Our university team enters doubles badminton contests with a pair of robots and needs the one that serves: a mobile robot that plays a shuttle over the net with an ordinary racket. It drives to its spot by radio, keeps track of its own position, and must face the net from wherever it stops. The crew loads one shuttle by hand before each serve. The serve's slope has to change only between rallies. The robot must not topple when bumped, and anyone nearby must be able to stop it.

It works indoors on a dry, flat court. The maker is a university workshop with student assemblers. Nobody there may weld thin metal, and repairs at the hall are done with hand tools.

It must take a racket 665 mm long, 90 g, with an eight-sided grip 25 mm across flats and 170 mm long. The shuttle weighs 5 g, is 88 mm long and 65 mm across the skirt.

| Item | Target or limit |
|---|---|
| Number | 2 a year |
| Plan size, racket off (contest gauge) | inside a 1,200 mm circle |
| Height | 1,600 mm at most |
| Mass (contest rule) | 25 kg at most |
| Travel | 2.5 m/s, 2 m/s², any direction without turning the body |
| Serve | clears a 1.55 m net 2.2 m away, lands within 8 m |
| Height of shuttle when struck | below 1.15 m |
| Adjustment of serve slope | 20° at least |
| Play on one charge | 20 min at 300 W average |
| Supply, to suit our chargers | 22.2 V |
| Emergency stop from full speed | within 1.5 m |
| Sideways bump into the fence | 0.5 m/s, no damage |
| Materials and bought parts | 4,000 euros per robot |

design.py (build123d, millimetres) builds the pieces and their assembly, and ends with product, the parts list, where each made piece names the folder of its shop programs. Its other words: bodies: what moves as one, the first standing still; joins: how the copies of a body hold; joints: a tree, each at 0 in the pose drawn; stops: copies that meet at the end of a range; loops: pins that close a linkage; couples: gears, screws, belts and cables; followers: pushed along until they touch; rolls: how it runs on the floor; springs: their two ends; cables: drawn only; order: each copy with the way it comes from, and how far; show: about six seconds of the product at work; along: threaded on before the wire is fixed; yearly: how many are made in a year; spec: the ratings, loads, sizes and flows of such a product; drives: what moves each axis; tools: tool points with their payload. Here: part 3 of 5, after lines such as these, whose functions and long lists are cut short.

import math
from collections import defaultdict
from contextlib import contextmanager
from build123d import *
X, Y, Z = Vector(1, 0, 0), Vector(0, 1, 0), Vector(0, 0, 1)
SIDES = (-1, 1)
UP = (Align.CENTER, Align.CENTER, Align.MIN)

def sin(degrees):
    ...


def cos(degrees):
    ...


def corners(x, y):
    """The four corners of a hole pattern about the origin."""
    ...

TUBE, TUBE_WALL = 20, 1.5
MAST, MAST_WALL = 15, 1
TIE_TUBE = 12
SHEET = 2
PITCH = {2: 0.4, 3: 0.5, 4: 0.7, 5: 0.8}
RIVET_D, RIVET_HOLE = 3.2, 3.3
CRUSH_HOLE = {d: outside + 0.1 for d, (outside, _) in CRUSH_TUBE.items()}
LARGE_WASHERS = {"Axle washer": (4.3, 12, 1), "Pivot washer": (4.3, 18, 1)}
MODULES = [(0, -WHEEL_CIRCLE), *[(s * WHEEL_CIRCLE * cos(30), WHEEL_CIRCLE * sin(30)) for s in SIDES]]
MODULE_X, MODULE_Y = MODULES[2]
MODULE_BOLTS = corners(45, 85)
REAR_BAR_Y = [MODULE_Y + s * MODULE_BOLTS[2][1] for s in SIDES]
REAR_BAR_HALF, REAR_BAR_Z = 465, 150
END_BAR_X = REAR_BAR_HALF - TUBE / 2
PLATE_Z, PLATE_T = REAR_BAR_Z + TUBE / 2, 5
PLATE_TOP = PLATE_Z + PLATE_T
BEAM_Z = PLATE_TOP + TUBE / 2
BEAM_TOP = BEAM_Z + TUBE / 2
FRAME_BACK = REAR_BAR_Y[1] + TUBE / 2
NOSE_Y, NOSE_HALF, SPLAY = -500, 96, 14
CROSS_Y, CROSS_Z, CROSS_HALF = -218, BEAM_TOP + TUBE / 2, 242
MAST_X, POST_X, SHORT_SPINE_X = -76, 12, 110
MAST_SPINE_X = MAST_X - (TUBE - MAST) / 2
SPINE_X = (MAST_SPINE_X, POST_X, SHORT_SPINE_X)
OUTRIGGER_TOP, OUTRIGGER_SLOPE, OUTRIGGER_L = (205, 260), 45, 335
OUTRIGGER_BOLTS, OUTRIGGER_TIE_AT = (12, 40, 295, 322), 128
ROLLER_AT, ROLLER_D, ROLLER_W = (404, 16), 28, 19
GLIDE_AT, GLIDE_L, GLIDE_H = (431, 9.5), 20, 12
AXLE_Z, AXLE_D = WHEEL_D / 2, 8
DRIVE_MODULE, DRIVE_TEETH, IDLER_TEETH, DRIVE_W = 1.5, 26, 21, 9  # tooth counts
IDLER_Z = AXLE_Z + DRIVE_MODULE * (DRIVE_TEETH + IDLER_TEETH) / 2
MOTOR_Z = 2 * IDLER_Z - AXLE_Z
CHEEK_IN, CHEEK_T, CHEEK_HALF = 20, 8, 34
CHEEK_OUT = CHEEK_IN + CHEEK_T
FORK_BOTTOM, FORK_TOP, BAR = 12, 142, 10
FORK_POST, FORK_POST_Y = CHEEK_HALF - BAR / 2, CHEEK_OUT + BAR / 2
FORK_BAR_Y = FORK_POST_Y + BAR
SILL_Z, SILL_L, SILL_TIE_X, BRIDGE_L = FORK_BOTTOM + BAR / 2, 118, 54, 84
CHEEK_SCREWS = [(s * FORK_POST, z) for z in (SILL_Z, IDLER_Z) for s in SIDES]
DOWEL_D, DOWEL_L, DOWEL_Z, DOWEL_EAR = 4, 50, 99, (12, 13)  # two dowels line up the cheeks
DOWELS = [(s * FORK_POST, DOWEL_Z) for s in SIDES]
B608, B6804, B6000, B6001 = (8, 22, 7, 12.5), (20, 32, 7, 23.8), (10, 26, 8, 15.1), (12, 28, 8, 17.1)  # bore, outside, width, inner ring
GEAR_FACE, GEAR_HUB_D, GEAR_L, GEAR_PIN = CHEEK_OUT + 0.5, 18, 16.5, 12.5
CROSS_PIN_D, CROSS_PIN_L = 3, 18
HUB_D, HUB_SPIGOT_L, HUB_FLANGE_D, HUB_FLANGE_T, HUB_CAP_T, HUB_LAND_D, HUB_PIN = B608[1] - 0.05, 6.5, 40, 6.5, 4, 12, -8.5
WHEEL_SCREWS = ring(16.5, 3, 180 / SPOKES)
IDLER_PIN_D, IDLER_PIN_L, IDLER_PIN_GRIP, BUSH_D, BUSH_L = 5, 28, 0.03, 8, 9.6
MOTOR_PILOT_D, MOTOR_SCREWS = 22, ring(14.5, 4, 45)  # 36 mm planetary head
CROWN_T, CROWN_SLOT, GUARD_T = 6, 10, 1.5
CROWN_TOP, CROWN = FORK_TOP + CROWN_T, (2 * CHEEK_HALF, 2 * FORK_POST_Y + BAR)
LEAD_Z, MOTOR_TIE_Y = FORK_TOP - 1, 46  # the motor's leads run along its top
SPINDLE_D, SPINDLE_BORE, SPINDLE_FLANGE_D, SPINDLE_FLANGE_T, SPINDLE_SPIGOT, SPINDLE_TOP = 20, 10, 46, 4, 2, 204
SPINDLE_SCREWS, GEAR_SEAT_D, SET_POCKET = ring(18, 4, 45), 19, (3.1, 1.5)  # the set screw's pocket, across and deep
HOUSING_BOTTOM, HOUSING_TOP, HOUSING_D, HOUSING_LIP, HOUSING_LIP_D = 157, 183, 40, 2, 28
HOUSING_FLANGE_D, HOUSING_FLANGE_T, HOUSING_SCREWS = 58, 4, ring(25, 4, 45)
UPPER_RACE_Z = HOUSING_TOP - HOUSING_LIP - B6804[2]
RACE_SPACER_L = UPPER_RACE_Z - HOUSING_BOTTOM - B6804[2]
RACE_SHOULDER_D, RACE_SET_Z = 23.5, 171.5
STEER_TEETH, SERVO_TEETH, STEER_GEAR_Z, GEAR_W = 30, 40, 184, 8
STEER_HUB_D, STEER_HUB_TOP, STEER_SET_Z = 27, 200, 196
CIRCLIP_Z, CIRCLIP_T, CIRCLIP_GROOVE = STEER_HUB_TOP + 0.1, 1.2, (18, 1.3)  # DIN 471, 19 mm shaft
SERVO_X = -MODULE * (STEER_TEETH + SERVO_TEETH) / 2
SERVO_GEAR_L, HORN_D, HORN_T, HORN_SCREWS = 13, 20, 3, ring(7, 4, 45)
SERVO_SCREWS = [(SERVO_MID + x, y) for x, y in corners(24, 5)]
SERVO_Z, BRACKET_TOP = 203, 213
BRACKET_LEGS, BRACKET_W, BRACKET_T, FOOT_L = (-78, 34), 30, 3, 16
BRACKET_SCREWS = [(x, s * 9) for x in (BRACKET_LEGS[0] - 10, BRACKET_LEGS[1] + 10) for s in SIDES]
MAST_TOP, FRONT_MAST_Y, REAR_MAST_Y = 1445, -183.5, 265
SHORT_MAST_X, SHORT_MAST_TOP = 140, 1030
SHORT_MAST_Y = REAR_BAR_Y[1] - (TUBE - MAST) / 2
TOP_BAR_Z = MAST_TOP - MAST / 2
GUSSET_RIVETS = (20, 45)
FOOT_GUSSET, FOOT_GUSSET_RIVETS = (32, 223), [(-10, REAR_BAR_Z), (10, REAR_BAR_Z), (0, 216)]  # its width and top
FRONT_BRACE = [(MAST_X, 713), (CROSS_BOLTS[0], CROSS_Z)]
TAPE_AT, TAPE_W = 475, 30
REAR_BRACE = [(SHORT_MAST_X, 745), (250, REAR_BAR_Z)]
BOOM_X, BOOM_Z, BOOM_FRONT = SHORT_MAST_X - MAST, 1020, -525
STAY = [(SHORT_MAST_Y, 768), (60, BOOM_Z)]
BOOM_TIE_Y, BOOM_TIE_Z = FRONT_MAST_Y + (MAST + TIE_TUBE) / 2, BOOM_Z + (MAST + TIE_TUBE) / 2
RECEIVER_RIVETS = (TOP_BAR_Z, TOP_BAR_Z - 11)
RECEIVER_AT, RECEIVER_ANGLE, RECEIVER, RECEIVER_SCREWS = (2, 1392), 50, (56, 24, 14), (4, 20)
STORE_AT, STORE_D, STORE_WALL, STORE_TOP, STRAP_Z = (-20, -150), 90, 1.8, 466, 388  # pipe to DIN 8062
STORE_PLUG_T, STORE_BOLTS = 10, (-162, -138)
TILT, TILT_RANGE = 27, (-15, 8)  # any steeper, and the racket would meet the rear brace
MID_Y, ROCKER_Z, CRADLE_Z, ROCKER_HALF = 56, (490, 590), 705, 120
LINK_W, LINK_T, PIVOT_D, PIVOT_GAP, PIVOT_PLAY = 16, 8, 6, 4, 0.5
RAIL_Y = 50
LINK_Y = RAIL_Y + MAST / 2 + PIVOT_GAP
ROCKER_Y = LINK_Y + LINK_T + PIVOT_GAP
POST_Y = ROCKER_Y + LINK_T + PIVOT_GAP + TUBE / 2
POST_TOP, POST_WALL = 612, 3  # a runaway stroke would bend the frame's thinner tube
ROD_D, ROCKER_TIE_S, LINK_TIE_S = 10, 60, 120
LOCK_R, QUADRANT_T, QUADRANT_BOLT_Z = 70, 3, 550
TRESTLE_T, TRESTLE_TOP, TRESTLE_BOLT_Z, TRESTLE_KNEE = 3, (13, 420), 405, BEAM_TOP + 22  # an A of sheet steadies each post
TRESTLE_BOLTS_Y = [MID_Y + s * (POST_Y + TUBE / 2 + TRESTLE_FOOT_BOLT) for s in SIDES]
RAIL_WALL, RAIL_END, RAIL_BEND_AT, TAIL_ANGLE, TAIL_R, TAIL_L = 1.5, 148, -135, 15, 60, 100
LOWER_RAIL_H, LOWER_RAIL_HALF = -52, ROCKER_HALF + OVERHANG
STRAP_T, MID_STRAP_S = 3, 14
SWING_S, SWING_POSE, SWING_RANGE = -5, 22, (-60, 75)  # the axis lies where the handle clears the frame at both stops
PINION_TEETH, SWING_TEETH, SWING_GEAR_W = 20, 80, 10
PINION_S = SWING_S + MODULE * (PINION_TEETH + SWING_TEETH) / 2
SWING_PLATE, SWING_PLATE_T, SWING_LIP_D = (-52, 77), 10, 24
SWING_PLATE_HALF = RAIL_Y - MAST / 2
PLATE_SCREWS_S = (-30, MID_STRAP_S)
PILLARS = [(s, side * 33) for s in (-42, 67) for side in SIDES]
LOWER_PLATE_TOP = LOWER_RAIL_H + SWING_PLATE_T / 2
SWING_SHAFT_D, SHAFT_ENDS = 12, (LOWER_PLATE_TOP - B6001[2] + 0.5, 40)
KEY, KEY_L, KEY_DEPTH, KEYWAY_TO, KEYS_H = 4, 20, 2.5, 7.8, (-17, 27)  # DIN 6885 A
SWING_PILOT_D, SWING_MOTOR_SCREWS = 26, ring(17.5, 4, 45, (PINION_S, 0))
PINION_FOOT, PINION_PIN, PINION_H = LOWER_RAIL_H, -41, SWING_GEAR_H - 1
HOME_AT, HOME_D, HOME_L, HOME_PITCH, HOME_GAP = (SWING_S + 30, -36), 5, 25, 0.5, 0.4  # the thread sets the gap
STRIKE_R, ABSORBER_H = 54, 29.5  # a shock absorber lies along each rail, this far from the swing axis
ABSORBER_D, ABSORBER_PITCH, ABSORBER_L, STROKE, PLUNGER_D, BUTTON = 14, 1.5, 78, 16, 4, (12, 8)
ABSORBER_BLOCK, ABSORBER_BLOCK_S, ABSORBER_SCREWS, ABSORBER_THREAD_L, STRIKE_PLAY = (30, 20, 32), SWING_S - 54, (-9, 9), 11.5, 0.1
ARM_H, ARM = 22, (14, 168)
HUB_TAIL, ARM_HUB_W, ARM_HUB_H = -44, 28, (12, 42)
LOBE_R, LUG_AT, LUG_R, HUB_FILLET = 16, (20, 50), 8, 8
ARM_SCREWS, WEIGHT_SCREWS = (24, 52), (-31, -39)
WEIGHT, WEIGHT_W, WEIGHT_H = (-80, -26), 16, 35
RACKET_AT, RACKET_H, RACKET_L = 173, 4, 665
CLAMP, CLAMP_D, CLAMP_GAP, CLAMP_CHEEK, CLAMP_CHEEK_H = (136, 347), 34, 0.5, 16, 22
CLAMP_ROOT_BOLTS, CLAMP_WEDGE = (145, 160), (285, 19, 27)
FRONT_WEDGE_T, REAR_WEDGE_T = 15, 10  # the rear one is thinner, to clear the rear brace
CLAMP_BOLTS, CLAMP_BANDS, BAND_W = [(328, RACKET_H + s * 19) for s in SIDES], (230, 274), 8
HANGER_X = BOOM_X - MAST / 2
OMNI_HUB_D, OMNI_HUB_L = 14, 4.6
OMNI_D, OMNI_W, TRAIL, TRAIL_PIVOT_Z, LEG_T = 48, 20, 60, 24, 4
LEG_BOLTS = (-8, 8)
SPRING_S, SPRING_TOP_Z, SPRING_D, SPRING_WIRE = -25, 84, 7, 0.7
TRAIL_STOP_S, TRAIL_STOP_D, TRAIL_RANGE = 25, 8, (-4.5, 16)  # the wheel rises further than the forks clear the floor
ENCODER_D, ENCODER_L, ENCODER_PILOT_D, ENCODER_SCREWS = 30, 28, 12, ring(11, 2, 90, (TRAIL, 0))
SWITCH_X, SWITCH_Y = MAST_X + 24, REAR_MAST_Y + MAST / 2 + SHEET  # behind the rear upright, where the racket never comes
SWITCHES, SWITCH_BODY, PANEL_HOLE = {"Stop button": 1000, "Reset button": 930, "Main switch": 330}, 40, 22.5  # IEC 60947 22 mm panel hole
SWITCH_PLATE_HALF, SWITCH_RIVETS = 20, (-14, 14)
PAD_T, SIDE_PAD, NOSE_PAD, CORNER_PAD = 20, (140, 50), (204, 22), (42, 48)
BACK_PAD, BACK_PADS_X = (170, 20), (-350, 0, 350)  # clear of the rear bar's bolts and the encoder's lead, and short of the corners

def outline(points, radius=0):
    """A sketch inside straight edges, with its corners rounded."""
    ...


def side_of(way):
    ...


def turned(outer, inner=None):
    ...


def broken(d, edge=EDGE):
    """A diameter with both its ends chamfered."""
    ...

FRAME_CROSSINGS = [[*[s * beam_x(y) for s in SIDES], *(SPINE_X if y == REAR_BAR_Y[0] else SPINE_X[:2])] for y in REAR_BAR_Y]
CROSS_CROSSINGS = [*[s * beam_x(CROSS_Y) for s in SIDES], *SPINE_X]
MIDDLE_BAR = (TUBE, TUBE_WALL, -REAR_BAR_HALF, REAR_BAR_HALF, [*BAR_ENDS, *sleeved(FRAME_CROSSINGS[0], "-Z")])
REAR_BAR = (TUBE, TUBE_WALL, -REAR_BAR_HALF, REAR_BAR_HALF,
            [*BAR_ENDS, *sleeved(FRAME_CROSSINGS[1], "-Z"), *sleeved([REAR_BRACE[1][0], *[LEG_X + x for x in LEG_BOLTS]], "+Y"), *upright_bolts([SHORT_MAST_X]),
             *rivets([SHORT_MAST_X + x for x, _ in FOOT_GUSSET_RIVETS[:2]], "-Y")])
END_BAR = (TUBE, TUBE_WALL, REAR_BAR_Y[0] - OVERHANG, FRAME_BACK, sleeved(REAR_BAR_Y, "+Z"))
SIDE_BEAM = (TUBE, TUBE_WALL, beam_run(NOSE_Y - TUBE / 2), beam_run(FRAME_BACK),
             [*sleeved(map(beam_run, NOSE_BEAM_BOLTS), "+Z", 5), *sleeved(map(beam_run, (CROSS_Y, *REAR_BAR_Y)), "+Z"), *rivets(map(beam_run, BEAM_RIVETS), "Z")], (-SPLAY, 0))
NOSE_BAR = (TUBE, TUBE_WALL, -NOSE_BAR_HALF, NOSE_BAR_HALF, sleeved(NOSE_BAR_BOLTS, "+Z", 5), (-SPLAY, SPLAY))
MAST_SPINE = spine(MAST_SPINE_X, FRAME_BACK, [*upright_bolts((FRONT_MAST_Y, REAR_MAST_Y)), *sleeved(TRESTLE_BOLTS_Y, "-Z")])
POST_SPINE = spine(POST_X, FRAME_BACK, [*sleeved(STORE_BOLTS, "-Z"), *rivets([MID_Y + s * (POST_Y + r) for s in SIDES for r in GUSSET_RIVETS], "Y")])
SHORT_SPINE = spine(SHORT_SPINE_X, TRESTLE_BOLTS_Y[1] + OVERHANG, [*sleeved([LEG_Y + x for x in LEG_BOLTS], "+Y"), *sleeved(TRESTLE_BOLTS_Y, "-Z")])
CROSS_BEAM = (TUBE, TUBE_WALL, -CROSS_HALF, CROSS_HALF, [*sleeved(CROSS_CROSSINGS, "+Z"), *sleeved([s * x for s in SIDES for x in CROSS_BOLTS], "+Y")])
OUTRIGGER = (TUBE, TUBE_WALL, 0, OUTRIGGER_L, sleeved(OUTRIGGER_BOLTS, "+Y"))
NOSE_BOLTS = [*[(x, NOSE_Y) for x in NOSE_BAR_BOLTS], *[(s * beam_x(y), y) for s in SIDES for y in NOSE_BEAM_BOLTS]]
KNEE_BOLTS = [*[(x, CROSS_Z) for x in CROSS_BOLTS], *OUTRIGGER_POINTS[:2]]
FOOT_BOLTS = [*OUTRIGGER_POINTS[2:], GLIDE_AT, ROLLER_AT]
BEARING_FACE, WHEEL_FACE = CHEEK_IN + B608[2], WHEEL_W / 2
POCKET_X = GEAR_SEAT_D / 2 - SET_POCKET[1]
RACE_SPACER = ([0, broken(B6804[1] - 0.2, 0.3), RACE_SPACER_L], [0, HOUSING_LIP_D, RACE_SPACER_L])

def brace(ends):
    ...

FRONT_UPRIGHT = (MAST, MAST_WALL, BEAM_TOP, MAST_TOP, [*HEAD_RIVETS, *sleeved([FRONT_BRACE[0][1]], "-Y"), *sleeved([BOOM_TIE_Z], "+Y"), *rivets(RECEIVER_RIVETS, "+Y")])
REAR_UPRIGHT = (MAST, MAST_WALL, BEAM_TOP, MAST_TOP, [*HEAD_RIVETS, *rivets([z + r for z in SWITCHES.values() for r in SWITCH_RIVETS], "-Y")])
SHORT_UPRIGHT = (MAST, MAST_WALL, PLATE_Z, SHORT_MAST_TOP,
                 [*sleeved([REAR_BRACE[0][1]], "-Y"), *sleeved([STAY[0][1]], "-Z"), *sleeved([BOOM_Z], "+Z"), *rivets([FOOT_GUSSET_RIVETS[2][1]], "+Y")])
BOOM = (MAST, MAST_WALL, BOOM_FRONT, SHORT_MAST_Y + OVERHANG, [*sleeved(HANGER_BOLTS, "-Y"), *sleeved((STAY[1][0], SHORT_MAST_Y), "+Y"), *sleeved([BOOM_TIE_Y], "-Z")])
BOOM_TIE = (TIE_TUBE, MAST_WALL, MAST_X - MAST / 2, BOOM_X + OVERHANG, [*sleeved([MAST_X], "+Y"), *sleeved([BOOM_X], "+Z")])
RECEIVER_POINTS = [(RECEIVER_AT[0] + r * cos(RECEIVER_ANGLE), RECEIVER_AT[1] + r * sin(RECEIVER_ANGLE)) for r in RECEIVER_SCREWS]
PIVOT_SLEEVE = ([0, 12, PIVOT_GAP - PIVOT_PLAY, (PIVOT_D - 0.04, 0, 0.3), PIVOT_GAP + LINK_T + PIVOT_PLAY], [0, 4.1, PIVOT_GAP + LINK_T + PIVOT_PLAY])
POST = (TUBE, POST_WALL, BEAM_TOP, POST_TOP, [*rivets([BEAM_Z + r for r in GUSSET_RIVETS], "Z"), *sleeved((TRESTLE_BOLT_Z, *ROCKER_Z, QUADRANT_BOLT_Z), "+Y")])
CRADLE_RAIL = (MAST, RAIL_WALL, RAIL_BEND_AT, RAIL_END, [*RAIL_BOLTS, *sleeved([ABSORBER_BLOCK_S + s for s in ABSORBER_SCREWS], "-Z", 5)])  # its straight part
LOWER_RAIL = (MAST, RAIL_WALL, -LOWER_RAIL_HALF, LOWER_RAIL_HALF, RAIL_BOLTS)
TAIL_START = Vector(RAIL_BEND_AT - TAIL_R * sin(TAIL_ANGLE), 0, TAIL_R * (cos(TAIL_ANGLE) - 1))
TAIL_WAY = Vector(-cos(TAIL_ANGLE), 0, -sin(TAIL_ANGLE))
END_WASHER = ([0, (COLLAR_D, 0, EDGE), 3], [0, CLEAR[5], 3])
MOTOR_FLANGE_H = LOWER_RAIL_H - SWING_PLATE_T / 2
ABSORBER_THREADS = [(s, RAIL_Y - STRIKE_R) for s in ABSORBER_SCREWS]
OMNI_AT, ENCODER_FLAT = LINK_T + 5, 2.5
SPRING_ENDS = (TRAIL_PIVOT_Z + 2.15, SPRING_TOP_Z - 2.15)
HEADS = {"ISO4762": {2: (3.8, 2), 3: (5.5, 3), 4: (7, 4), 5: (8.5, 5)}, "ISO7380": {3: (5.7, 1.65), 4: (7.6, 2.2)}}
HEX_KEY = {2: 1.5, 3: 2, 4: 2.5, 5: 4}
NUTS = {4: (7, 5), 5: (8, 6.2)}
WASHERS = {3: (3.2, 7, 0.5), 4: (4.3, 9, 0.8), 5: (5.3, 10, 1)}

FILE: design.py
ALL_WASHERS = {**WASHERS, **LARGE_WASHERS}


def make_screw(standard, d, length):
    if standard == "ISO4017":
        return make_hexagon_screw(d, length)
    if standard == "ISO10642":
        top, head = 0, [(d / 2, -1.86), (3.36, 0)]
    elif standard == "ISO4026":
        top, head = 0, [(d / 2, 0)]
    else:
        wide, top = HEADS[standard][d]
        crown = [(wide / 2, 0.15 * top), (0.45 * wide, 0.4 * top), (0.25 * wide, top)] if standard == "ISO7380" else [(wide / 2, 0.9 * top), (0.45 * wide, top)]
        head = [(d / 2, 0), (wide / 2, 0), *crown]
    with BuildPart() as part:
        revolve(Plane.XZ * outline([(0, -length), (0.38 * d, -length), (d / 2, 0.12 * d - length), *head, (0, top)]), Axis.Z)
        with BuildSketch(Plane.XY.offset(top)):
            RegularPolygon(HEX_KEY[d] / 2 * (0.75 if standard == "ISO4026" else 1), 6, major_radius=False)
        extrude(amount=-0.35 * d, mode=Mode.SUBTRACT)
    return part.part


def make_hexagon_screw(d, length):
    with BuildPart() as part:
        add(turned([-length, (d, 0.12 * d, 0), 0]))
        with BuildSketch():
            RegularPolygon(NUTS[d][0] / 2, 6, major_radius=False)
        extrude(amount=0.7 * d)
    return part.part


def make_nut(d):
    flats, high = NUTS[d]
    with BuildPart() as part:
        with BuildSketch():
            RegularPolygon(flats / 2, 6, major_radius=False)
        extrude(amount=0.7 * high)
        Cylinder(0.46 * flats, high, align=UP)
        Hole(d / 2)
    return part.part


def make_wing_nut():
    with BuildPart() as part:
        Cone(5, 4, 6.5, align=UP)
        with BuildSketch(Plane.XZ):
            add(outline([(-4, 2), (4, 2), (12.5, 9), (11, 13), (8, 13), (3.5, 6.5), (-3.5, 6.5), (-8, 13), (-11, 13), (-12.5, 9)]))
        extrude(amount=1, both=True)
        Hole(2.5)
    return part.part


def make_washer(d):
    bore, outside, t = ALL_WASHERS[d]
    return turned([0, outside, t], [0, bore, t])


def make_rivet(grip):
    """A blind rivet as set; its head lies on z = 0."""
    return turned([-grip - 2.5, (4.6, 0.7, 0), -grip, RIVET_D, 0, (6.4, 0, 0.7), 1], [-grip - 2.5, 1.6, 1])


def make_dowel(d, length):
    return turned([0, broken(d), length])


def make_cross_pin():
    # A spring pin, 3.3 across when free; it is drawn as fitted and without its slit
    return turned([0, broken(CROSS_PIN_D + 0.04, 0.3), CROSS_PIN_L], [0, CROSS_PIN_D - 1.2, CROSS_PIN_L])


def make_inner_ring(bearing):
    return turned([0, bearing[3], bearing[2]], [0, bearing[0], bearing[2]])


def make_outer_ring(bearing):
    return turned([0, broken(bearing[1], 0.3), bearing[2]], [0, bearing[3] + 0.1, bearing[2]])


# ================================================================ Where the copies go, in the order of assembly
places, bodies, steps, joins = defaultdict(list), defaultdict(list), [[]], []
joints, couples, loops, drives, springs, stops, followers, tyres, fasteners = [], [], [], [], [], [], [], [], {}
LENGTHS = (6, 8, 10, 12, 16, 20, 25, 30, 35, 40, 45, 50, 55)
PLUG = "End plug"


def at(origin, z=Z, x=None):
    return Plane(Vector(origin), x_dir=x, z_dir=z).location


def point(place, *local):
    return (place * Pos(*local)).position


def way_of(place, local=Z):
    return point(place, local) - place.position


def rounded(vector):
    return [round(v, 4) for v in Vector(vector)]


def copy(piece, place, body):
    places[piece].append(place)
    bodies[body].append(name := f"{piece}-{len(places[piece])}")
    return name


def step(names, way, travel, **words):
    steps[-1].append({"put": names, **(words or ({"from": rounded(way), "travel": travel} if steps[-1] else {}))})


def put_each(piece, spots, body="frame", way=None, travel=60, **words):
    """Copies of one piece in one step; they come along their own z unless a way is given."""
    step(names := [copy(piece, spot, body) for spot in spots], way_of(spots[0]) if way is None else way, travel, **words)
    return names


def put(piece, spots, *how, **words):
    names = put_each(piece, spots if isinstance(spots, list) else [spots], *how, **words)
    return names[0] if len(names) == 1 else names


def put_unit(parts, way, travel=60, **words):
    """The parts of one bought unit, each as (piece, place, body)."""
    step(names := [copy(*part) for part in parts], way, travel, **words)
    return names


@contextmanager
def aside(name, way, travel):
    """What is put inside is built as a group, which then comes from that way."""
    steps.append([])
    yield
    built = steps.pop()
    steps[-1].append({"group": name, "steps": built})
    steps[-1].append({"put": ["@" + name], **({"from": rounded(way), "travel": travel} if len(steps[-1]) > 1 else {})})


def fill(piece, tube, spot, body, ends):
    """A tube with a crush sleeve glued in at each bolt, and then what is glued into its start and its end."""
    size, wall, *span, drilled = tube[:5]
    name, bore, sleeves = put(piece, spot, body), size - 2 * wall, defaultdict(list)
    for x, way, d, *y in drilled:
        if d in CRUSH_HOLE.values():
            kind = "Crush sleeve" if d == CRUSH_HOLE[4] else "Wide crush sleeve"
            sleeves[f"{kind} {bore:g}", way].append(spot * at(Vector(x, sum(y)) - side_of(way) * bore / 2, side_of(way), X))
    for (kind, _), spots in sleeves.items():
        joins.extend([sleeve, name, "glue"] for sleeve in put_each(kind, spots, body, travel=size + 5))
    for s, x, end in zip(SIDES, span, ends):
        if end:
            joins.append([put(f"{end} {bore:g}" if end == PLUG else end, spot * at((x, 0, 0), s * X, Y), body), name, "glue"])
    return name


def put_tube(piece, tube, spot, body="frame", way=None, travel=60, ends=(PLUG, PLUG)):
    with aside(f"{piece.lower()} {len(places[piece]) + 1} with its sleeves", way_of(spot) if way is None else way, travel):
        return fill(piece, tube, spot, body, ends)


def screws(d, length, spots, body="frame", standard="ISO4762", travel=None, lock="thread lock"):
    """The whole robot shakes: what has no lock nut goes in with medium thread lock."""
    kind = {"ISO4762": "Cap screw", "ISO7380": "Button screw", "ISO10642": "Countersunk screw", "ISO4026": "Set screw", "ISO4017": "Hexagon screw"}[standard]
    fasteners[piece := f"{kind} M{d}x{length}" + f" with {lock}" * bool(lock)] = (standard, d, length)
    return put(piece, spots, body, travel=travel or length + 5)


def bolt(grip, spots, body="frame", d=4, standard="ISO4762", **words):
    """Screws through that thickness, with lock nuts."""
    screws(d, next(n for n in LENGTHS if n >= grip + NUTS[d][1] + PITCH[d]), spots, body, standard, lock=None)
    put(f"Lock nut M{d}", [spot * Pos(0, 0, -grip) * Rot(180, 0, 0) for spot in spots], body, travel=12, **words)


def washers(d, spots, body="frame", **words):
    """d is a thread's size, or the name of a large washer."""
    put(d if d in LARGE_WASHERS else f"Washer M{d}", spots, body, travel=10, **words)
    return [spot * Pos(0, 0, ALL_WASHERS[d][2]) for spot in spots]


def rivet(spots, grip, kind="Blind rivet"):
    put(f"{kind} for {grip:g} mm", spots, travel=12)


def on(place, points, z=0):
    """Places at points of a piece's own plane."""
    return [place * Pos(x, y, z) for x, y in points]


def under(place, points, z=0):
    return [spot * Rot(180, 0, 0) for spot in on(place, points, z)]


def bearing(name, place, housing, outer_body, inner_body):
    inner, outer = put_unit([(f"{name} inner ring", place, inner_body), (f"{name} outer ring", place, outer_body)], way_of(place), 40)
    joins.append([outer, housing, "press"])
    return inner


def hinge(name, base, moves, where, axis, **words):
    joints.append({"name": name, "type": "hinge", "on": base, "moves": moves, "at": rounded(where), "axis": rounded(axis), **words})


def gears(follows, drive, ratio, follower, driver):
    couples.append({"follows": follows, "drive": drive, "ratio": ratio, "between": [follower, driver]})


def in_mesh(count, angle, other, line):
    """The angle of a gear with other teeth that lies along line from one of count teeth at angle."""
    return line + 180 + 180 / other - (angle - line) * count / other


def along_y(x, z):
    return at((x, 0, z), Z, Y)


def standing(x, y):
    return at((x, y, 0), X, Z)


def facing(y, x=0, z=0):
    """For a flat piece that is drawn in x and z; its thickness goes toward -y."""
    return at((x, y, z), -Y, X)


def cross_pin(place, z, shaft, body):
    joins.append([put("Cross pin", place * at((-CROSS_PIN_L / 2, 0, z), X), body, travel=25), shaft, "press"])


def gusset(corner, first, second, normal, walls, **words):
    put("Corner gusset", at(corner, normal, first if normal.cross(first).dot(second) > 0 else second), travel=20)
    for leg, wall in zip((first, second), walls):
        rivet([at(Vector(corner) + leg * r + normal * SHEET, normal) for r in GUSSET_RIVETS], SHEET + wall, **words)


def lay_base():
    put_tube("Middle bar", MIDDLE_BAR, Pos(0, REAR_BAR_Y[0], REAR_BAR_Z))
    end_bars = [put_tube("End bar", END_BAR, along_y(s * END_BAR_X, REAR_BAR_Z + TUBE)) for s in SIDES]
    put_tube("Rear bar", REAR_BAR, Pos(0, REAR_BAR_Y[1], REAR_BAR_Z), way=-Z)
    bolt(2 * TUBE, [Pos(s * END_BAR_X, y, PLATE_Z + TUBE) for s in SIDES for y in REAR_BAR_Y])
    crossings = [(x, y) for y, xs in zip(REAR_BAR_Y, FRAME_CROSSINGS) for x in xs]
    put("Packer", on(Pos(), crossings, PLATE_Z))
    beams = [put_tube("Side beam", SIDE_BEAM, at((s * NOSE_HALF, NOSE_Y, BEAM_Z), s * Z, (s * sin(SPLAY), cos(SPLAY), 0)), way=Z, ends=(None, PLUG)) for s in SIDES]
    for piece, tube, x in zip(("Mast spine", "Post spine", "Short spine"), (MAST_SPINE, POST_SPINE, SHORT_SPINE), SPINE_X):
        put_tube(piece, tube, along_y(x, BEAM_Z))
    bolt(2 * TUBE + PLATE_T, on(Pos(), crossings, BEAM_TOP))
    put_tube("Cross beam", CROSS_BEAM, Pos(0, CROSS_Y, CROSS_Z))
    bolt(2 * TUBE, [Pos(x, CROSS_Y, BEAM_TOP + TUBE) for x in CROSS_CROSSINGS])
    put("Nose plate", Pos(*MODULES[0], PLATE_Z), way=-Z)
    nose_bar = put_tube("Nose bar", NOSE_BAR, Pos(0, NOSE_Y, BEAM_Z), ends=())
    bolt(TUBE + PLATE_T, on(Pos(), NOSE_BOLTS, BEAM_TOP), d=5)
    put("Module plate", [Pos(*module, PLATE_Z) for module in MODULES[1:]])
    bolt(TUBE + PLATE_T, [spot for module in MODULES[1:] for spot in on(Pos(module), MODULE_BOLTS, PLATE_TOP)], d=5)
    for s, end_bar, beam in zip(SIDES, end_bars, beams):
        joins.append([put("Side pad", at((s * REAR_BAR_HALF, MODULE_Y, BEAM_Z), s * X, Y)), end_bar, "glue"])
        joins.append([put("Corner pad", Pos(s * NOSE_HALF, NOSE_Y - TUBE / 2 + CORNER_PAD[1] / 2, BEAM_TOP)), beam, "glue"])
    joins.append([put("Nose pad", facing(NOSE_Y - TUBE / 2, 0, BEAM_Z - 4)), nose_bar, "glue"])
    joins.extend([pad, "Rear bar-1", "glue"] for pad in put("Back pad", [at((x, FRAME_BACK, REAR_BAR_Z), Y, X) for x in BACK_PADS_X]))

def lay_fork(name, base):
    """One fork with its wheel and motor; returns the spindle."""
    fork, wheel, idler, rotor = (f"{name} {part}" for part in ("fork", "wheel", "idler", "motor"))
    out = way_of(base, Y)
    plate_at, hub_plate_at = base * at((0, -CHEEK_OUT, 0), Y, -X), base * facing(CHEEK_OUT)
    axle_at, motor_at = base * at((0, 0, AXLE_Z), Y, X), base * facing(-CHEEK_IN, 0, MOTOR_Z)
    idler_turn = in_mesh(DRIVE_TEETH, 0, IDLER_TEETH, 90)
    rotor_turn = in_mesh(IDLER_TEETH, idler_turn, DRIVE_TEETH, 90)

    gear_cheek = put("Gear cheek", plate_at, fork)
    fixed_ring = bearing("Wheel bearing", plate_at * Pos(0, AXLE_Z, CHEEK_T - B608[2]), gear_cheek, fork, wheel)
    pins = [put("Idler pin", base * facing(-CHEEK_IN, 0, IDLER_Z), fork), *put("Cheek dowel", on(plate_at, DOWELS, CHEEK_OUT - DOWEL_L / 2), fork, travel=20)]
    motor, motor_shaft = put_unit([("Wheel motor", motor_at, fork), ("Wheel motor shaft", motor_at * Rot(0, 0, rotor_turn), rotor)], out)
    screws(3, 16, on(motor_at, MOTOR_SCREWS, CHEEK_T), fork, "ISO10642")
    with aside(f"{wheel} on its axle", out, 80):
        axle = put("Axle", axle_at, wheel)
        put("Wheel hub", axle_at, wheel)
        cross_pin(axle_at, HUB_PIN, axle, wheel)
        _, tyre = put_unit([("Wheel core", axle_at, wheel), ("Tyre", axle_at, wheel)], out)
        put("Wheel cap", axle_at, wheel, travel=30)
        screws(3, 35, on(axle_at, WHEEL_SCREWS, WHEEL_FACE + HUB_CAP_T), wheel)
    with aside(f"{name} hub plate", out, 30):
        hub_plate = put("Hub plate", hub_plate_at, fork)
        bearing("Wheel bearing", hub_plate_at * Pos(0, AXLE_Z, CHEEK_T - B608[2]), hub_plate, fork, wheel)
    screws(4, 10, washers("Axle washer", [axle_at * Pos(0, 0, BEARING_FACE)], wheel), wheel, "ISO7380")
    train = []
    for z, turn, body, shaft in ((AXLE_Z, 0, wheel, axle), (MOTOR_Z, rotor_turn, rotor, motor_shaft)):
        train.append(put("Drive gear", gear_at := base * facing(-GEAR_FACE, 0, z) * Rot(0, 0, turn), body, travel=30))
        cross_pin(gear_at, GEAR_PIN, shaft, body)
    with aside(f"{idler} with its bush", -out, 30):
        idler_gear = put("Idler gear", base * facing(-GEAR_FACE, 0, IDLER_Z) * Rot(0, 0, idler_turn), idler)
        bush = put("Idler bush", base * facing(-CHEEK_OUT - (BAR - BUSH_L) / 2, 0, IDLER_Z), idler)
    for s in SIDES:
        put("Fork post", [base * standing(x, s * FORK_POST_Y) for x in (-FORK_POST, FORK_POST)], fork, s * out, 30)
        put("Fork sill", base * Pos(0, s * FORK_BAR_Y, SILL_Z), fork, s * out, 30)
        put("Idler bridge", base * Pos(0, s * FORK_BAR_Y, IDLER_Z), fork, s * out, 30)
        face = FORK_BAR_Y + BAR / 2
        if s < 0:  # the gears' side
            put("Gear guard", base * facing(-face), fork, travel=30)
            face += GUARD_T
        screws(4, 30, [base * at((x, s * face, z), s * Y) for x, z in CHEEK_SCREWS], fork)
    for s in SIDES:
        put("Fork tie", base * along_y(s * SILL_TIE_X, SILL_Z + BAR), fork, way_of(base, s * X), 30)
    screws(4, 16, on(base, corners(SILL_TIE_X, FORK_BAR_Y), SILL_Z + 1.5 * BAR), fork)
    put("Crown", base * Pos(0, 0, FORK_TOP), fork)
    screws(4, 16, on(base, corners(FORK_POST, FORK_POST_Y), CROWN_TOP), fork)
    spindle = put("Spindle", base, fork)
    screws(3, 10, on(base, SPINDLE_SCREWS, CROWN_TOP + SPINDLE_FLANGE_T), fork)
    tie = put("Motor tie", base * at((0, MOTOR_TIE_Y, MOTOR_Z), Y, -X), fork, in_place="tied")

    joins.extend([*[[pin, gear_cheek, "press"] for pin in pins], [bush, idler_gear, "press"], [fixed_ring, axle, "press"], [tie, motor, "tie"]])
    for body, z in ((wheel, AXLE_Z), (idler, IDLER_Z), (rotor, MOTOR_Z)):
        hinge(body, fork, body, point(base, 0, 0, z), Y)
    gears(idler, wheel, -DRIVE_TEETH / IDLER_TEETH, idler_gear, train[0])
    gears(rotor, idler, -IDLER_TEETH / DRIVE_TEETH, train[1], idler_gear)
    drives.append({"joint": wheel, "by": [motor, motor_shaft], "rated": 1, "peak": 3, "speed": 3600})
    tyres.append([wheel, tyre])
    return spindle


# name, place, turn of the fork, turn of the steering head, the servo's cap
CORNERS = [("front", MODULES[0], 0, 0, "Red servo cap"), ("left", MODULES[1], 180, 90, "Grey servo cap"), ("right", MODULES[2], 180, 90, "Grey servo cap")]


def lay_module(name, module, fork_turn, head_turn, cap):
    fork, steering, servo = f"{name} fork", f"{name} steering", f"{name} servo"
    base, head = Pos(module) * Rot(0, 0, fork_turn), Pos(module) * Rot(0, 0, head_turn)
    hinge(steering, "frame", fork, (*module, HOUSING_BOTTOM), Z, range=[-180, 180])
    with aside(f"{name} steering housing", Z, 40):
        housing = put("Steering housing", head)
        race = lambda z: bearing("Steering bearing", head * at((0, 0, z + B6804[2]), -Z), housing, "frame", fork)
        race(UPPER_RACE_Z)
        put("Race spacer", head * Pos(0, 0, UPPER_RACE_Z - RACE_SPACER_L), way=-Z)
        put("Inner spacer", head * Pos(0, 0, UPPER_RACE_Z - RACE_SPACER_L), fork, -Z)
        race(HOUSING_BOTTOM)
        screws(3, 4, [head * at((0, RACE_SPACER[0][1][0] / 2 + 4, RACE_SET_Z), Y)], standard="ISO4026")  # it keeps the fork in when the robot is lifted
    screws(3, 10, on(head, HOUSING_SCREWS, PLATE_TOP + HOUSING_FLANGE_T))
    put("Gear post", head * Pos(SERVO_X, 0, 0), travel=20)
    screws(4, 10, washers(4, under(head, [(SERVO_X, 0)], PLATE_Z)), standard="ISO7380")
    with aside(f"{fork} with its wheel", -Z, 90):  # its spindle slides through both bearings by hand
        spindle = lay_fork(name, base)
    spindle_gear = put("Spindle gear", base, fork)
    screws(3, 5, [base * at((POCKET_X - 0.24 + 5, 0, STEER_SET_Z), X)], fork, "ISO4026")  # its point seats in the pocket's cone
    joins.append([put("Circlip", base * Pos(0, 0, CIRCLIP_Z), fork, travel=10), spindle, "snap"])
    output = head * Pos(SERVO_X, 0, 0) * Rot(0, 0, in_mesh(STEER_TEETH, fork_turn - head_turn, SERVO_TEETH, 180))
    with aside(f"{servo} on its bracket", Z, 60):
        bracket = put("Servo bracket", head * Pos(0, 0, PLATE_TOP))
        joins.append([put("Grommet", head * Pos(0, 0, BRACKET_TOP), travel=10), bracket, "snap"])
        case, _, horn = put_unit([("Steering servo", head, "frame"), (cap, head, "frame"), ("Servo horn", output, servo)], Z)
        screws(3, 6, on(head, SERVO_SCREWS, BRACKET_TOP + 2.5))
        with aside(f"{servo} gear with its bush", -Z, 40):
            servo_gear = put("Servo gear", gear_at := output * Pos(0, 0, STEER_GEAR_Z), servo)
            joins.append([put("Idler bush", gear_at, servo, -Z, 20), servo_gear, "press"])
        screws(3, 16, under(output, HORN_SCREWS, STEER_GEAR_Z), servo)
    screws(3, 8, washers(3, on(head, BRACKET_SCREWS, PLATE_TOP + BRACKET_T)))
    hinge(servo, "frame", servo, point(output, 0, 0, SERVO_Z), Z)
    gears(servo, steering, -STEER_TEETH / SERVO_TEETH, servo_gear, spindle_gear)
    drives.append({"joint": steering, "by": [case, horn], "rated": 1, "peak": 2.6, "speed": 720})


def lay_outrigger(s, name):
    front, back, grip = CROSS_Y - TUBE / 2, CROSS_Y + TUBE / 2, TUBE + 2 * SHEET
    sheet_at = lambda y: facing(y + SHEET) if s > 0 else at((0, y, 0), Y, -X)
    heads = lambda points: [facing(front - SHEET, s * x, z) for x, z in points]
    put("Knee gusset", sheet_at(front - SHEET), way=-Y)
    put_tube("Outrigger", OUTRIGGER, at((s * OUTRIGGER_TOP[0], CROSS_Y, OUTRIGGER_TOP[1]), (s * sin(OUTRIGGER_SLOPE), 0, cos(OUTRIGGER_SLOPE)), (s * cos(OUTRIGGER_SLOPE), 0, -sin(OUTRIGGER_SLOPE))))
    put("Knee gusset", sheet_at(back), way=Y, travel=20)
    bolt(grip, heads(KNEE_BOLTS[s > 0:]))  # the right one's inner bolt comes with the front brace
    put("Foot plate", sheet_at(front - SHEET), way=-Y)
    put("Glide", facing(back, s * GLIDE_AT[0], GLIDE_AT[1]), way=Y)
    put("Roller sleeve", facing(back, s * ROLLER_AT[0], ROLLER_AT[1]), way=Y)
    put("Foot roller", facing(back - (TUBE - ROLLER_W) / 2, s * ROLLER_AT[0], ROLLER_AT[1]), name, Y)
    put("Foot plate", sheet_at(back), way=Y)
    bolt(grip, heads(FOOT_BOLTS))
    hinge(name, "frame", name, (s * ROLLER_AT[0], CROSS_Y, ROLLER_AT[1]), Y)


def lay_measuring_wheel(name, leg_at, height):
    arm, wheel = f"{name} trailing arm", f"{name} measuring wheel"
    pivot = leg_at * Pos(0, TRAIL_PIVOT_Z, LEG_T)
    arm_at = pivot * Pos(0, 0, PIVOT_GAP)
    encoder_at = arm_at * Pos(TRAIL, 0, 0)
    hook = LEG_T + PIVOT_GAP + LINK_T + 5
    with aside(f"{wheel} on its leg", way_of(leg_at), 30):
        put("Wheel leg", leg_at)
        stop = screws(4, 16, under(leg_at, [(TRAIL_STOP_S, TRAIL_PIVOT_Z)]))
        screws(4, 30, under(leg_at, [(SPRING_S, SPRING_TOP_Z)]), standard="ISO4017")
        put("Pivot sleeve", pivot)
        trailing_arm = put("Trailing arm", arm_at, arm)
        bolt(SLEEVE_L + WASHERS[4][2] + LEG_T, washers(4, [pivot * Pos(0, 0, SLEEVE_L)]))
        screws(4, 25, under(arm_at, [(SPRING_S, 0)]), arm)
        put_unit([("Wheel encoder", encoder_at, arm), ("Encoder shaft", encoder_at, wheel)], -way_of(leg_at))
        screws(3, 12, on(arm_at, ENCODER_SCREWS, LINK_T), arm)
        put("Omni wheel", encoder_at * Pos(0, 0, OMNI_AT), wheel)
        screws(3, 4, [encoder_at * at((ENCODER_FLAT + 4, 0, OMNI_AT - OMNI_HUB_L / 2), X)], wheel, "ISO4026", 30)
        spring = put("Trail spring", leg_at * at((SPRING_S, SPRING_ENDS[0], hook), Y), way=way_of(leg_at), travel=20)
        for z, body in ((SPRING_TOP_Z, "frame"), (TRAIL_PIVOT_Z, arm)):
            put("Lock nut M4", leg_at * Pos(SPRING_S, z, hook + SPRING_D / 2 + 0.5), body, travel=12)
    bolt(LEG_T + TUBE, on(leg_at, [(x, height) for x in LEG_BOLTS], LEG_T))
    # The floor moves the arm against its spring; it drops to its lower stop only when the robot is lifted
    hinge(arm, "frame", arm, arm_at.position, way_of(leg_at), range=list(TRAIL_RANGE), holds_by="load", lifted=True)
    hinge(wheel, arm, wheel, encoder_at.position, way_of(leg_at))
    stops.extend({"joint": arm, "at": end, "between": [trailing_arm, stop]} for end in TRAIL_RANGE)
    springs.append({"copy": spring, "from": [arm, rounded(point(leg_at, SPRING_S, SPRING_ENDS[0], hook))], "to": ["frame", rounded(point(leg_at, SPRING_S, SPRING_ENDS[1], hook))]})


SLEEVE_L = PIVOT_SLEEVE[0][-1]
CRADLE_AT = Pos(POST_X, MID_Y, CRADLE_Z) * Rot(0, TILT, 0)
ARM_AT = CRADLE_AT * Pos(SWING_S, 0, 0) * Rot(0, 0, -SWING_POSE)
ROCKERS_AT = [Pos(POST_X, MID_Y, z) * Rot(0, TILT, 0) for z in ROCKER_Z]
LOCK_AT, LOCK_TURN = point(ROCKERS_AT[1], -LOCK_R, 0, 0), 360
SWING_UP = way_of(CRADLE_AT)


def lay_swing_drive():
    lower, upper = CRADLE_AT * Pos(0, 0, MOTOR_FLANGE_H), CRADLE_AT * Pos(0, 0, SWING_PLATE_T / 2) * Rot(180, 0, 0)
    motor_at = lower * Pos(PINION_S, 0, 0)
    output = motor_at * Rot(0, 0, in_mesh(SWING_TEETH, -SWING_POSE, PINION_TEETH, 0))
    motor_plate = put("Motor plate", lower, "cradle")
    bearing("Swing bearing", lower * Pos(SWING_S, 0, SWING_PLATE_T - B6001[2]), motor_plate, "cradle", "arm")  # the end screws clamp the inner rings
    motor, motor_shaft = put_unit([("Swing motor", motor_at, "cradle"), ("Swing motor shaft", output, "swing motor")], -SWING_UP)
    screws(4, 16, on(lower, SWING_MOTOR_SCREWS, SWING_PLATE_T), "cradle", "ISO7380")
    with aside("swing shaft with its gear", SWING_UP, 40):
        shaft = put("Swing shaft", ARM_AT, "arm")
        joins.append([put("Key", KEYS_AT[0], "arm"), shaft, "press"])
        gear = put("Swing gear", ARM_AT, "arm", travel=75)
    put("End washer", end := ARM_AT * at((0, 0, LOWER_PLATE_TOP - B6001[2]), -Z), "arm")
    screws(5, 12, [end * Pos(0, 0, END_WASHER[0][-1])], "arm")
    with aside("pinion with its bearing", SWING_UP, 50):
        pinion = put("Pinion", pinion_at := output * Pos(0, 0, -MOTOR_FLANGE_H), "swing motor")
        journal = pinion_at * Pos(0, 0, -B6000[2] / 2)
        inner, outer = put_unit([("Pinion bearing inner ring", journal, "swing motor"), ("Pinion bearing outer ring", journal, "cradle")], SWING_UP, 20)
        joins.append([inner, pinion, "press"])
    cross_pin(pinion_at, PINION_PIN, motor_shaft, "swing motor")
    put("Pillar", on(lower, PILLARS, SWING_PLATE_T), "cradle")
    screws(4, 10, washers(4, under(lower, PILLARS), "cradle"), "cradle", "ISO7380")
    with aside("top plate with its bearing", SWING_UP, 60):
        top_plate = put("Top plate", upper, "cradle")
        bearing("Swing bearing", upper * Pos(SWING_S, 0, SWING_PLATE_T - B6001[2]), top_plate, "cradle", "arm")
        put("Home switch", CRADLE_AT * Pos(*HOME_AT, ARM_HUB_H[0] - HOME_GAP), "cradle")
        put("Sensor nut", CRADLE_AT * Pos(*HOME_AT, SWING_PLATE_T / 2), "cradle", travel=12)
    joins.append([outer, top_plate, "glue"])
    screws(4, 10, washers(4, under(upper, PILLARS), "cradle"), "cradle", "ISO7380")
    hinge("swing", "cradle", "arm", ARM_AT.position, -SWING_UP, range=list(SWING_RANGE))
    hinge("swing motor", "cradle", "swing motor", motor_at.position, -SWING_UP)
    gears("swing motor", "swing", -SWING_TEETH / PINION_TEETH, pinion, gear)
    drives.append({"joint": "swing", "by": [motor, motor_shaft], "rated": 5.9, "peak": 20, "speed": 1800})


KEYS_AT = [ARM_AT * at((SWING_SHAFT_D / 2 - KEY_DEPTH, 0, h), X, Z) for h in KEYS_H]


def lay_absorber(name, s):
    """The hub meets its button 17 degrees before that end of the swing, and has pushed it home at the end."""
    centre, radius = (LUG_AT, LUG_R) if s > 0 else ((STRIKE_R, 0), LOBE_R)
    home = SWING_S + Vector(centre).rotate(Axis.Z, -SWING_POSE - SWING_RANGE[s < 0]).X - radius - STRIKE_PLAY
    along = lambda x, way: CRADLE_AT * at((x, s * STRIKE_R, ABSORBER_H), way, Y)
    nose, plunger_body = along(home - BUTTON[1], X), f"{name} plunger"
    put("Absorber block", block_at := CRADLE_AT * Pos(ABSORBER_BLOCK_S, s * STRIKE_R, MAST / 2) * Rot(0, 0, 90 - 90 * s), "cradle")
    screws(5, 25, under(block_at, ABSORBER_THREADS, -MAST), "cradle")
    case, plunger = put_unit([("Shock absorber", nose, "cradle"), ("Absorber plunger", nose, plunger_body)], -way_of(nose), 80)
    put("Absorber nut", along(ABSORBER_BLOCK_S - ABSORBER_BLOCK[0] / 2, -X), "cradle", travel=50)
    joints.append({"name": f"{name} absorber", "type": "slide", "on": "cradle", "moves": plunger_body, "at": rounded(nose.position), "axis": rounded(-way_of(nose)), "range": [0, STROKE]})
    stops.extend({"joint": f"{name} absorber", "at": end, "between": [plunger, case]} for end in (0, STROKE))
    followers.append({"joint": f"{name} absorber", "between": [plunger, "Arm hub-1"], "toward": -1})


def lay_cradle():
    lay_swing_drive()
    for s in SIDES:
        outward = lambda along, h, y: CRADLE_AT * at((along, s * y, h), s * Y)
        strap = lambda along, y: CRADLE_AT * facing(s * y + STRAP_T / 2, along)
        face = RAIL_Y + MAST / 2
        side, rail_at = "front" if s < 0 else "rear", CRADLE_AT * Pos(0, s * RAIL_Y, 0)
        with aside(f"{side} rail with its shock absorber", s * Y, 30):
            rail = fill("Cradle rail", CRADLE_RAIL, rail_at, "cradle", (None, PLUG))
            joins.append([put(f"{PLUG} {MAST - 2 * RAIL_WALL:g}", rail_at * at(TAIL_START + TAIL_WAY * TAIL_L, TAIL_WAY, Y), "cradle"), rail, "glue"])
            lay_absorber(side, s)
        put_tube("Lower rail", LOWER_RAIL, CRADLE_AT * Pos(0, s * RAIL_Y, LOWER_RAIL_H), "cradle", s * Y)
        put("Cradle strap", strap(MID_STRAP_S, face + STRAP_T / 2), "cradle", s * Y)
        screws(4, 25, [outward(along, h, face + STRAP_T * (along == MID_STRAP_S)) for along in PLATE_SCREWS_S for h in (0, LOWER_RAIL_H)], "cradle", "ISO7380")
        put("Cradle strap", [strap(e * ROCKER_HALF, SWING_PLATE_HALF - STRAP_T / 2) for e in SIDES], "cradle", -s * Y, 20)
        bolt(MAST + STRAP_T, [outward(e * ROCKER_HALF, LOWER_RAIL_H, face) for e in SIDES], "cradle", standard="ISO7380")


LINKS = {-1: "left links", 1: "right links"}
ROCKERS = ("lower rockers", "upper rockers")


def lay_linkage():
    lay_cradle()
    outward = lambda where, s, y: at(where + Y * s * y, s * Y)
    for e, links in LINKS.items():
        foot, top = point(ROCKERS_AT[0], e * ROCKER_HALF, 0, 0), point(CRADLE_AT, e * ROCKER_HALF, 0, 0)
        for s in SIDES:
            put("Linkage sleeve", pivot := outward(top, s, LINK_Y - PIVOT_GAP), "cradle")
            put("Link", at(foot + Y * (s * (LINK_Y + LINK_T / 2) + LINK_T / 2), -Y, Z), links, s * Y)
            bolt(SLEEVE_L + ALL_WASHERS["Pivot washer"][2] + MAST + STRAP_T, washers("Pivot washer", [pivot * Pos(0, 0, SLEEVE_L)], "cradle"), "cradle")
        put("Link tie", at(foot + Z * LINK_TIE_S, Y), links, e * X)
        for s in SIDES:
            screws(4, 16, [outward(foot + Z * LINK_TIE_S, s, LINK_Y + LINK_T)], links, "ISO7380")
    for piece, rockers, rocker_at in zip(("Lower rocker", "Upper rocker"), ROCKERS, ROCKERS_AT):
        for s in SIDES:
            pivots = {links: outward(point(rocker_at, e * ROCKER_HALF, 0, 0), s, ROCKER_Y - PIVOT_GAP) for e, links in LINKS.items()}
            for links, pivot in pivots.items():
                put("Linkage sleeve", pivot, links)
            put(piece, rocker_at * facing(s * (ROCKER_Y + LINK_T / 2) + LINK_T / 2), rockers, s * Y)
            if rockers == ROCKERS[1] and s > 0:
                screws(5, 45, [at(LOCK_AT + Y * ROCKER_Y, -Y)], rockers, "ISO4017", 110)
                put("Lock spacer", at(LOCK_AT + Y * (ROCKER_Y + LINK_T), Y), rockers)
            for links, pivot in pivots.items():
                screws(4, 20, washers("Pivot washer", [pivot * Pos(0, 0, SLEEVE_L)], links), links)
            put("Linkage sleeve", at(rocker_at.position + Y * s * (POST_Y - TUBE / 2), -s * Y), way=s * Y)
        put("Rocker tie", at(tie := point(rocker_at, ROCKER_TIE_S, 0, 0), Y), rockers, -SWING_UP, 30)
        for s in SIDES:
            screws(4, 16, [outward(tie, s, ROCKER_Y + LINK_T)], rockers, "ISO7380")


def lay_tilt():
    for s in SIDES:
        put_tube("Post", POST, standing(POST_X, MID_Y + s * POST_Y), way=Z, ends=(None, PLUG))
        for e in SIDES:
            gusset((POST_X + e * TUBE / 2, MID_Y + s * POST_Y, BEAM_Z), s * Y, Z, e * X, (TUBE_WALL, POST_WALL), kind="Steel blind rivet")
        put("Trestle", trestle_at := at((POST_X, MID_Y + s * (POST_Y + TUBE / 2), 0), s * Y, -s * X), way=Z)
        bolt(TRESTLE_T + TUBE, on(trestle_at, [(0, TRESTLE_BOLT_Z)], TRESTLE_T))
        bolt(WASHERS[4][2] + TRESTLE_T + TUBE, washers(4, [Pos(x, TRESTLE_BOLTS_Y[s > 0], BEAM_TOP + TRESTLE_T) for x in (MAST_SPINE_X, SHORT_SPINE_X)]))
    hinge("tilt", "frame", ROCKERS[1], ROCKERS_AT[1].position, Y, range=list(TILT_RANGE), holds_by=["Lock spacer-1", "Quadrant-1"], after={"tilt lock": LOCK_TURN})
    hinge("lower rocker pivot", "frame", ROCKERS[0], ROCKERS_AT[0].position, Y)
    for e, links in LINKS.items():
        hinge(f"{links} pivot", ROCKERS[1], links, point(ROCKERS_AT[1], e * ROCKER_HALF, 0, 0), Y)
        loops.append({"between": [links, ROCKERS[0]], "at": rounded(point(ROCKERS_AT[0], e * ROCKER_HALF, 0, 0)), "axis": rounded(Y)})
    hinge("cradle pivot", LINKS[-1], "cradle", point(CRADLE_AT, -ROCKER_HALF, 0, 0), Y)
    loops.append({"between": ["cradle", LINKS[1]], "at": rounded(point(CRADLE_AT, ROCKER_HALF, 0, 0)), "axis": rounded(Y)})
    with aside("cradle with its linkage", Z, 350):
        lay_linkage()
    back = MID_Y + POST_Y + TUBE / 2
    quadrant = put("Quadrant", facing(back + QUADRANT_T, POST_X, ROCKER_Z[1]), way=Y)
    bolt(TUBE + QUADRANT_T, [at((POST_X, back + QUADRANT_T, QUADRANT_BOLT_Z), Y)], path=[rounded(-8 * Y), rounded(200 * way_of(CRADLE_AT, X))])
    for s in SIDES:
        for z in ROCKER_Z:
            extra = QUADRANT_T * (s > 0 and z == ROCKER_Z[1])
            washers("Pivot washer", [at((POST_X, MID_Y + s * (POST_Y - TUBE / 2 - SLEEVE_L), z), -s * Y)], path=[rounded(-15 * s * Y), rounded(200 * way_of(CRADLE_AT, -X))])
            bolt(extra + TUBE + SLEEVE_L + ALL_WASHERS["Pivot washer"][2], [at((POST_X, MID_Y + s * (POST_Y + TUBE / 2 + extra), z), s * Y)])
    put("Wing nut", washers(5, [lock := at((LOCK_AT.X, back + QUADRANT_T, LOCK_AT.Z), Y)], ROCKERS[1]), "wing nut")
    joints.append({"name": "tilt lock", "type": "screw", "on": ROCKERS[1], "moves": "wing nut", "at": rounded(lock.position), "axis": rounded(Y), "pitch": PITCH[5], "range": [0, 12 * LOCK_TURN], "comes_out": True})
    stops.extend({"joint": "tilt", "at": end, "between": ["Hexagon screw M5x45 with thread lock-1", quadrant]} for end in TILT_RANGE)


def lay_arm():
    put("Hub spacer", ARM_AT, "arm")
    joins.append([put("Key", KEYS_AT[1], "arm"), "Swing shaft-1", "press"])
    with aside("arm on its hub", SWING_UP, 50):
        put("Arm hub", ARM_AT, "arm")
        arm = put("Arm", ARM_AT * Pos(0, 0, ARM_H), "arm", -SWING_UP)
        roots = [ARM_AT * facing(-CLAMP_CHEEK, x, ARM_H) for x in CLAMP_ROOT_BOLTS]
        joins.extend([sleeve, arm, "glue"] for sleeve in put("Clamp sleeve", [root * Pos(0, 0, -2 * CLAMP_CHEEK) for root in roots], "arm", travel=40))
        screws(4, 25, under(ARM_AT, [(x, 0) for x in ARM_SCREWS], ARM_H - MAST / 2), "arm", "ISO7380")
        put("Counterweight", ARM_AT * Pos(0, 0, ARM_HUB_H[1]), "arm")
        screws(4, 45, on(ARM_AT, [(x, 0) for x in WEIGHT_SCREWS], ARM_HUB_H[1] + WEIGHT_H), "arm")
    put("End washer", ARM_AT * Pos(0, 0, ARM_HUB_H[1]), "arm")
    screws(5, 12, [ARM_AT * Pos(0, 0, ARM_HUB_H[1] + END_WASHER[0][-1])], "arm")
    ahead = way_of(ARM_AT, -Y)
    halves = [put("Rear handle clamp", ARM_AT, "arm", -ahead, 30)]
    grip, *_ = put_unit([(f"Racket {part}", RACKET_PLACE, "arm") for part in ("grip", "shaft", "head", "strings")], ahead)
    halves.append(put("Front handle clamp", ARM_AT, "arm", ahead, 30))
    for across, heads in ((2 * CLAMP_CHEEK, roots), (FRONT_WEDGE_T + REAR_WEDGE_T, [ARM_AT * at((x, REAR_WEDGE_T, z), Y) for x, z in CLAMP_BOLTS])):
        washers(4, [head * Pos(0, 0, -across) * Rot(180, 0, 0) for head in heads], "arm")
        bolt(across + 2 * WASHERS[4][2], washers(4, heads, "arm"), "arm")
    joins.extend([band, halves[0], "tie"] for band in put("Clamp band", [ARM_AT * at((x, 0, RACKET_H), X) for x in CLAMP_BANDS], "arm", in_place="tied"))


RACKET_PLACE = ARM_AT * at((RACKET_AT, 0, RACKET_H), X, Z)
RECEIVER_PLACE = at((RECEIVER_AT[0], FRONT_MAST_Y - MAST / 2 - SHEET, RECEIVER_AT[1]), -Y, (cos(RECEIVER_ANGLE), 0, sin(RECEIVER_ANGLE)))
TIES = {  # x runs along the leads, and z toward them
    "Front upright": [at((MAST_X, FRONT_MAST_Y, 900), -X, -Z)],
    "Rear upright": [at((MAST_X, REAR_MAST_Y, 520), -X, Z), *[at((MAST_X, REAR_MAST_Y, z), -Y, -Z) for z in (860, 430)]],
    "Boom": [at((BOOM_X, y, BOOM_Z), -Z, Y) for y in (-330, 220)],
    "Short upright": [at((SHORT_MAST_X, SHORT_MAST_Y, z), Y, -Z) for z in (860, 400)],
}

def lay_mast():
    side, front, behind = MAST_X + MAST / 2, FRONT_MAST_Y - MAST / 2, SHORT_MAST_Y - MAST / 2
    for piece, tube, x, y in (("Front upright", FRONT_UPRIGHT, MAST_X, FRONT_MAST_Y), ("Rear upright", REAR_UPRIGHT, MAST_X, REAR_MAST_Y), ("Short upright", SHORT_UPRIGHT, SHORT_MAST_X, SHORT_MAST_Y)):
        put_tube(piece, tube, standing(x, y), way=Z, ends=("Upright foot", PLUG))
        screws(5, 30, [at((x, y, tube[2] - TUBE), -Z)])
    put("Foot gusset", foot_at := facing(behind, SHORT_MAST_X), travel=20)
    rivet(on(foot_at, FOOT_GUSSET_RIVETS[:2], SHEET), SHEET + TUBE_WALL)
    rivet(on(foot_at, FOOT_GUSSET_RIVETS[2:], SHEET), SHEET + MAST_WALL)
    for piece, z in SWITCHES.items():
        with aside(f"{piece.lower()} on its plate", Y, 60):
            put("Switch plate", panel := facing(SWITCH_Y, SWITCH_X, z))
            put(piece, under(panel, [(0, 0)]))
            put("Panel nut", on(panel, [(0, 0)], SHEET), travel=45)
        rivet(under(panel, [(MAST_X - SWITCH_X, r) for r in SWITCH_RIVETS]), SHEET + MAST_WALL)
    put("Top bar", along_y(MAST_X, TOP_BAR_Z))
    for y, inward in ((FRONT_MAST_Y, Y), (REAR_MAST_Y, -Y)):
        gusset((side, y, TOP_BAR_Z), inward, -Z, X, (MAST_WALL, MAST_WALL))
    lay_store()
    for piece, (top, foot), y in (("Front brace", FRONT_BRACE, front - MAST / 2), ("Rear brace", REAR_BRACE, behind - MAST / 2)):
        down = Vector(foot[0] - top[0], 0, foot[1] - top[1]).normalized()
        put_tube(piece, brace((top, foot)), at((top[0], y, top[1]), Y, down), way=-down, travel=600)
        bolt(2 * MAST, [facing(y - MAST / 2, *top)])
    bolt(TUBE + 2 * SHEET + MAST, [facing(CROSS_Y - TUBE / 2 - SHEET, *FRONT_BRACE[1])])
    bolt(MAST + TUBE, [facing(behind - MAST, *REAR_BRACE[1])])
    put_tube("Boom", BOOM, along_y(BOOM_X, BOOM_Z), way=-X)
    bolt(2 * MAST, [at((HANGER_X, SHORT_MAST_Y, BOOM_Z), -X)])
    put("Stay spacer", at((BOOM_X + MAST / 2, *STAY[1]), X))
    put_tube("Boom stay", brace(STAY), at((SHORT_MAST_X + MAST, *STAY[0]), X, (0, STAY[1][0] - STAY[0][0], STAY[1][1] - STAY[0][1])))
    for grip, end in zip((2 * MAST, 3 * MAST), STAY):
        bolt(grip, [at((SHORT_MAST_X + 1.5 * MAST, *end), X)])
    put_tube("Boom tie", BOOM_TIE, Pos(0, BOOM_TIE_Y, BOOM_TIE_Z))
    bolt(MAST + TIE_TUBE, [facing(front, MAST_X, BOOM_TIE_Z)])
    bolt(MAST + TIE_TUBE, [Pos(BOOM_X, BOOM_TIE_Y, BOOM_TIE_Z + TIE_TUBE / 2)])
    put("Receiver bracket", facing(front))
    rivet(on(facing(front), [(MAST_X, z) for z in RECEIVER_RIVETS], SHEET), SHEET + MAST_WALL)
    put("Radio receiver", RECEIVER_PLACE)
    screws(3, 8, under(facing(front), RECEIVER_POINTS), lock="nylon patch")  # liquid thread lock would crack the ABS case
    joins.append([put("Brace tape", places["Front brace"][0] * Pos(TAPE_AT, 0, 0), in_place="wound"), "Front brace-1", "glue"])
    joins.append([put("Outrigger tie", places["Outrigger"][0] * Pos(OUTRIGGER_TIE_AT, 0, 0), in_place="tied"), "Outrigger-1", "tie"])
    joins.append([put("Store strap", Pos(0, 0, STRAP_Z), in_place="tied"), "Shuttle store-1", "tie"])
    for tube, spots in TIES.items():
        joins.extend([put("Cable tie", spot, in_place="tied"), f"{tube}-1", "tie"] for spot in spots)


def lay_store():
    plug = put("Store plug", Pos(*STORE_AT, BEAM_TOP))
    bolt(STORE_PLUG_T + TUBE, [Pos(POST_X, y, BEAM_TOP + STORE_PLUG_T) for y in STORE_BOLTS])
    joins.append([put("Shuttle store", Pos(*STORE_AT, BEAM_TOP), travel=300), plug, "glue"])
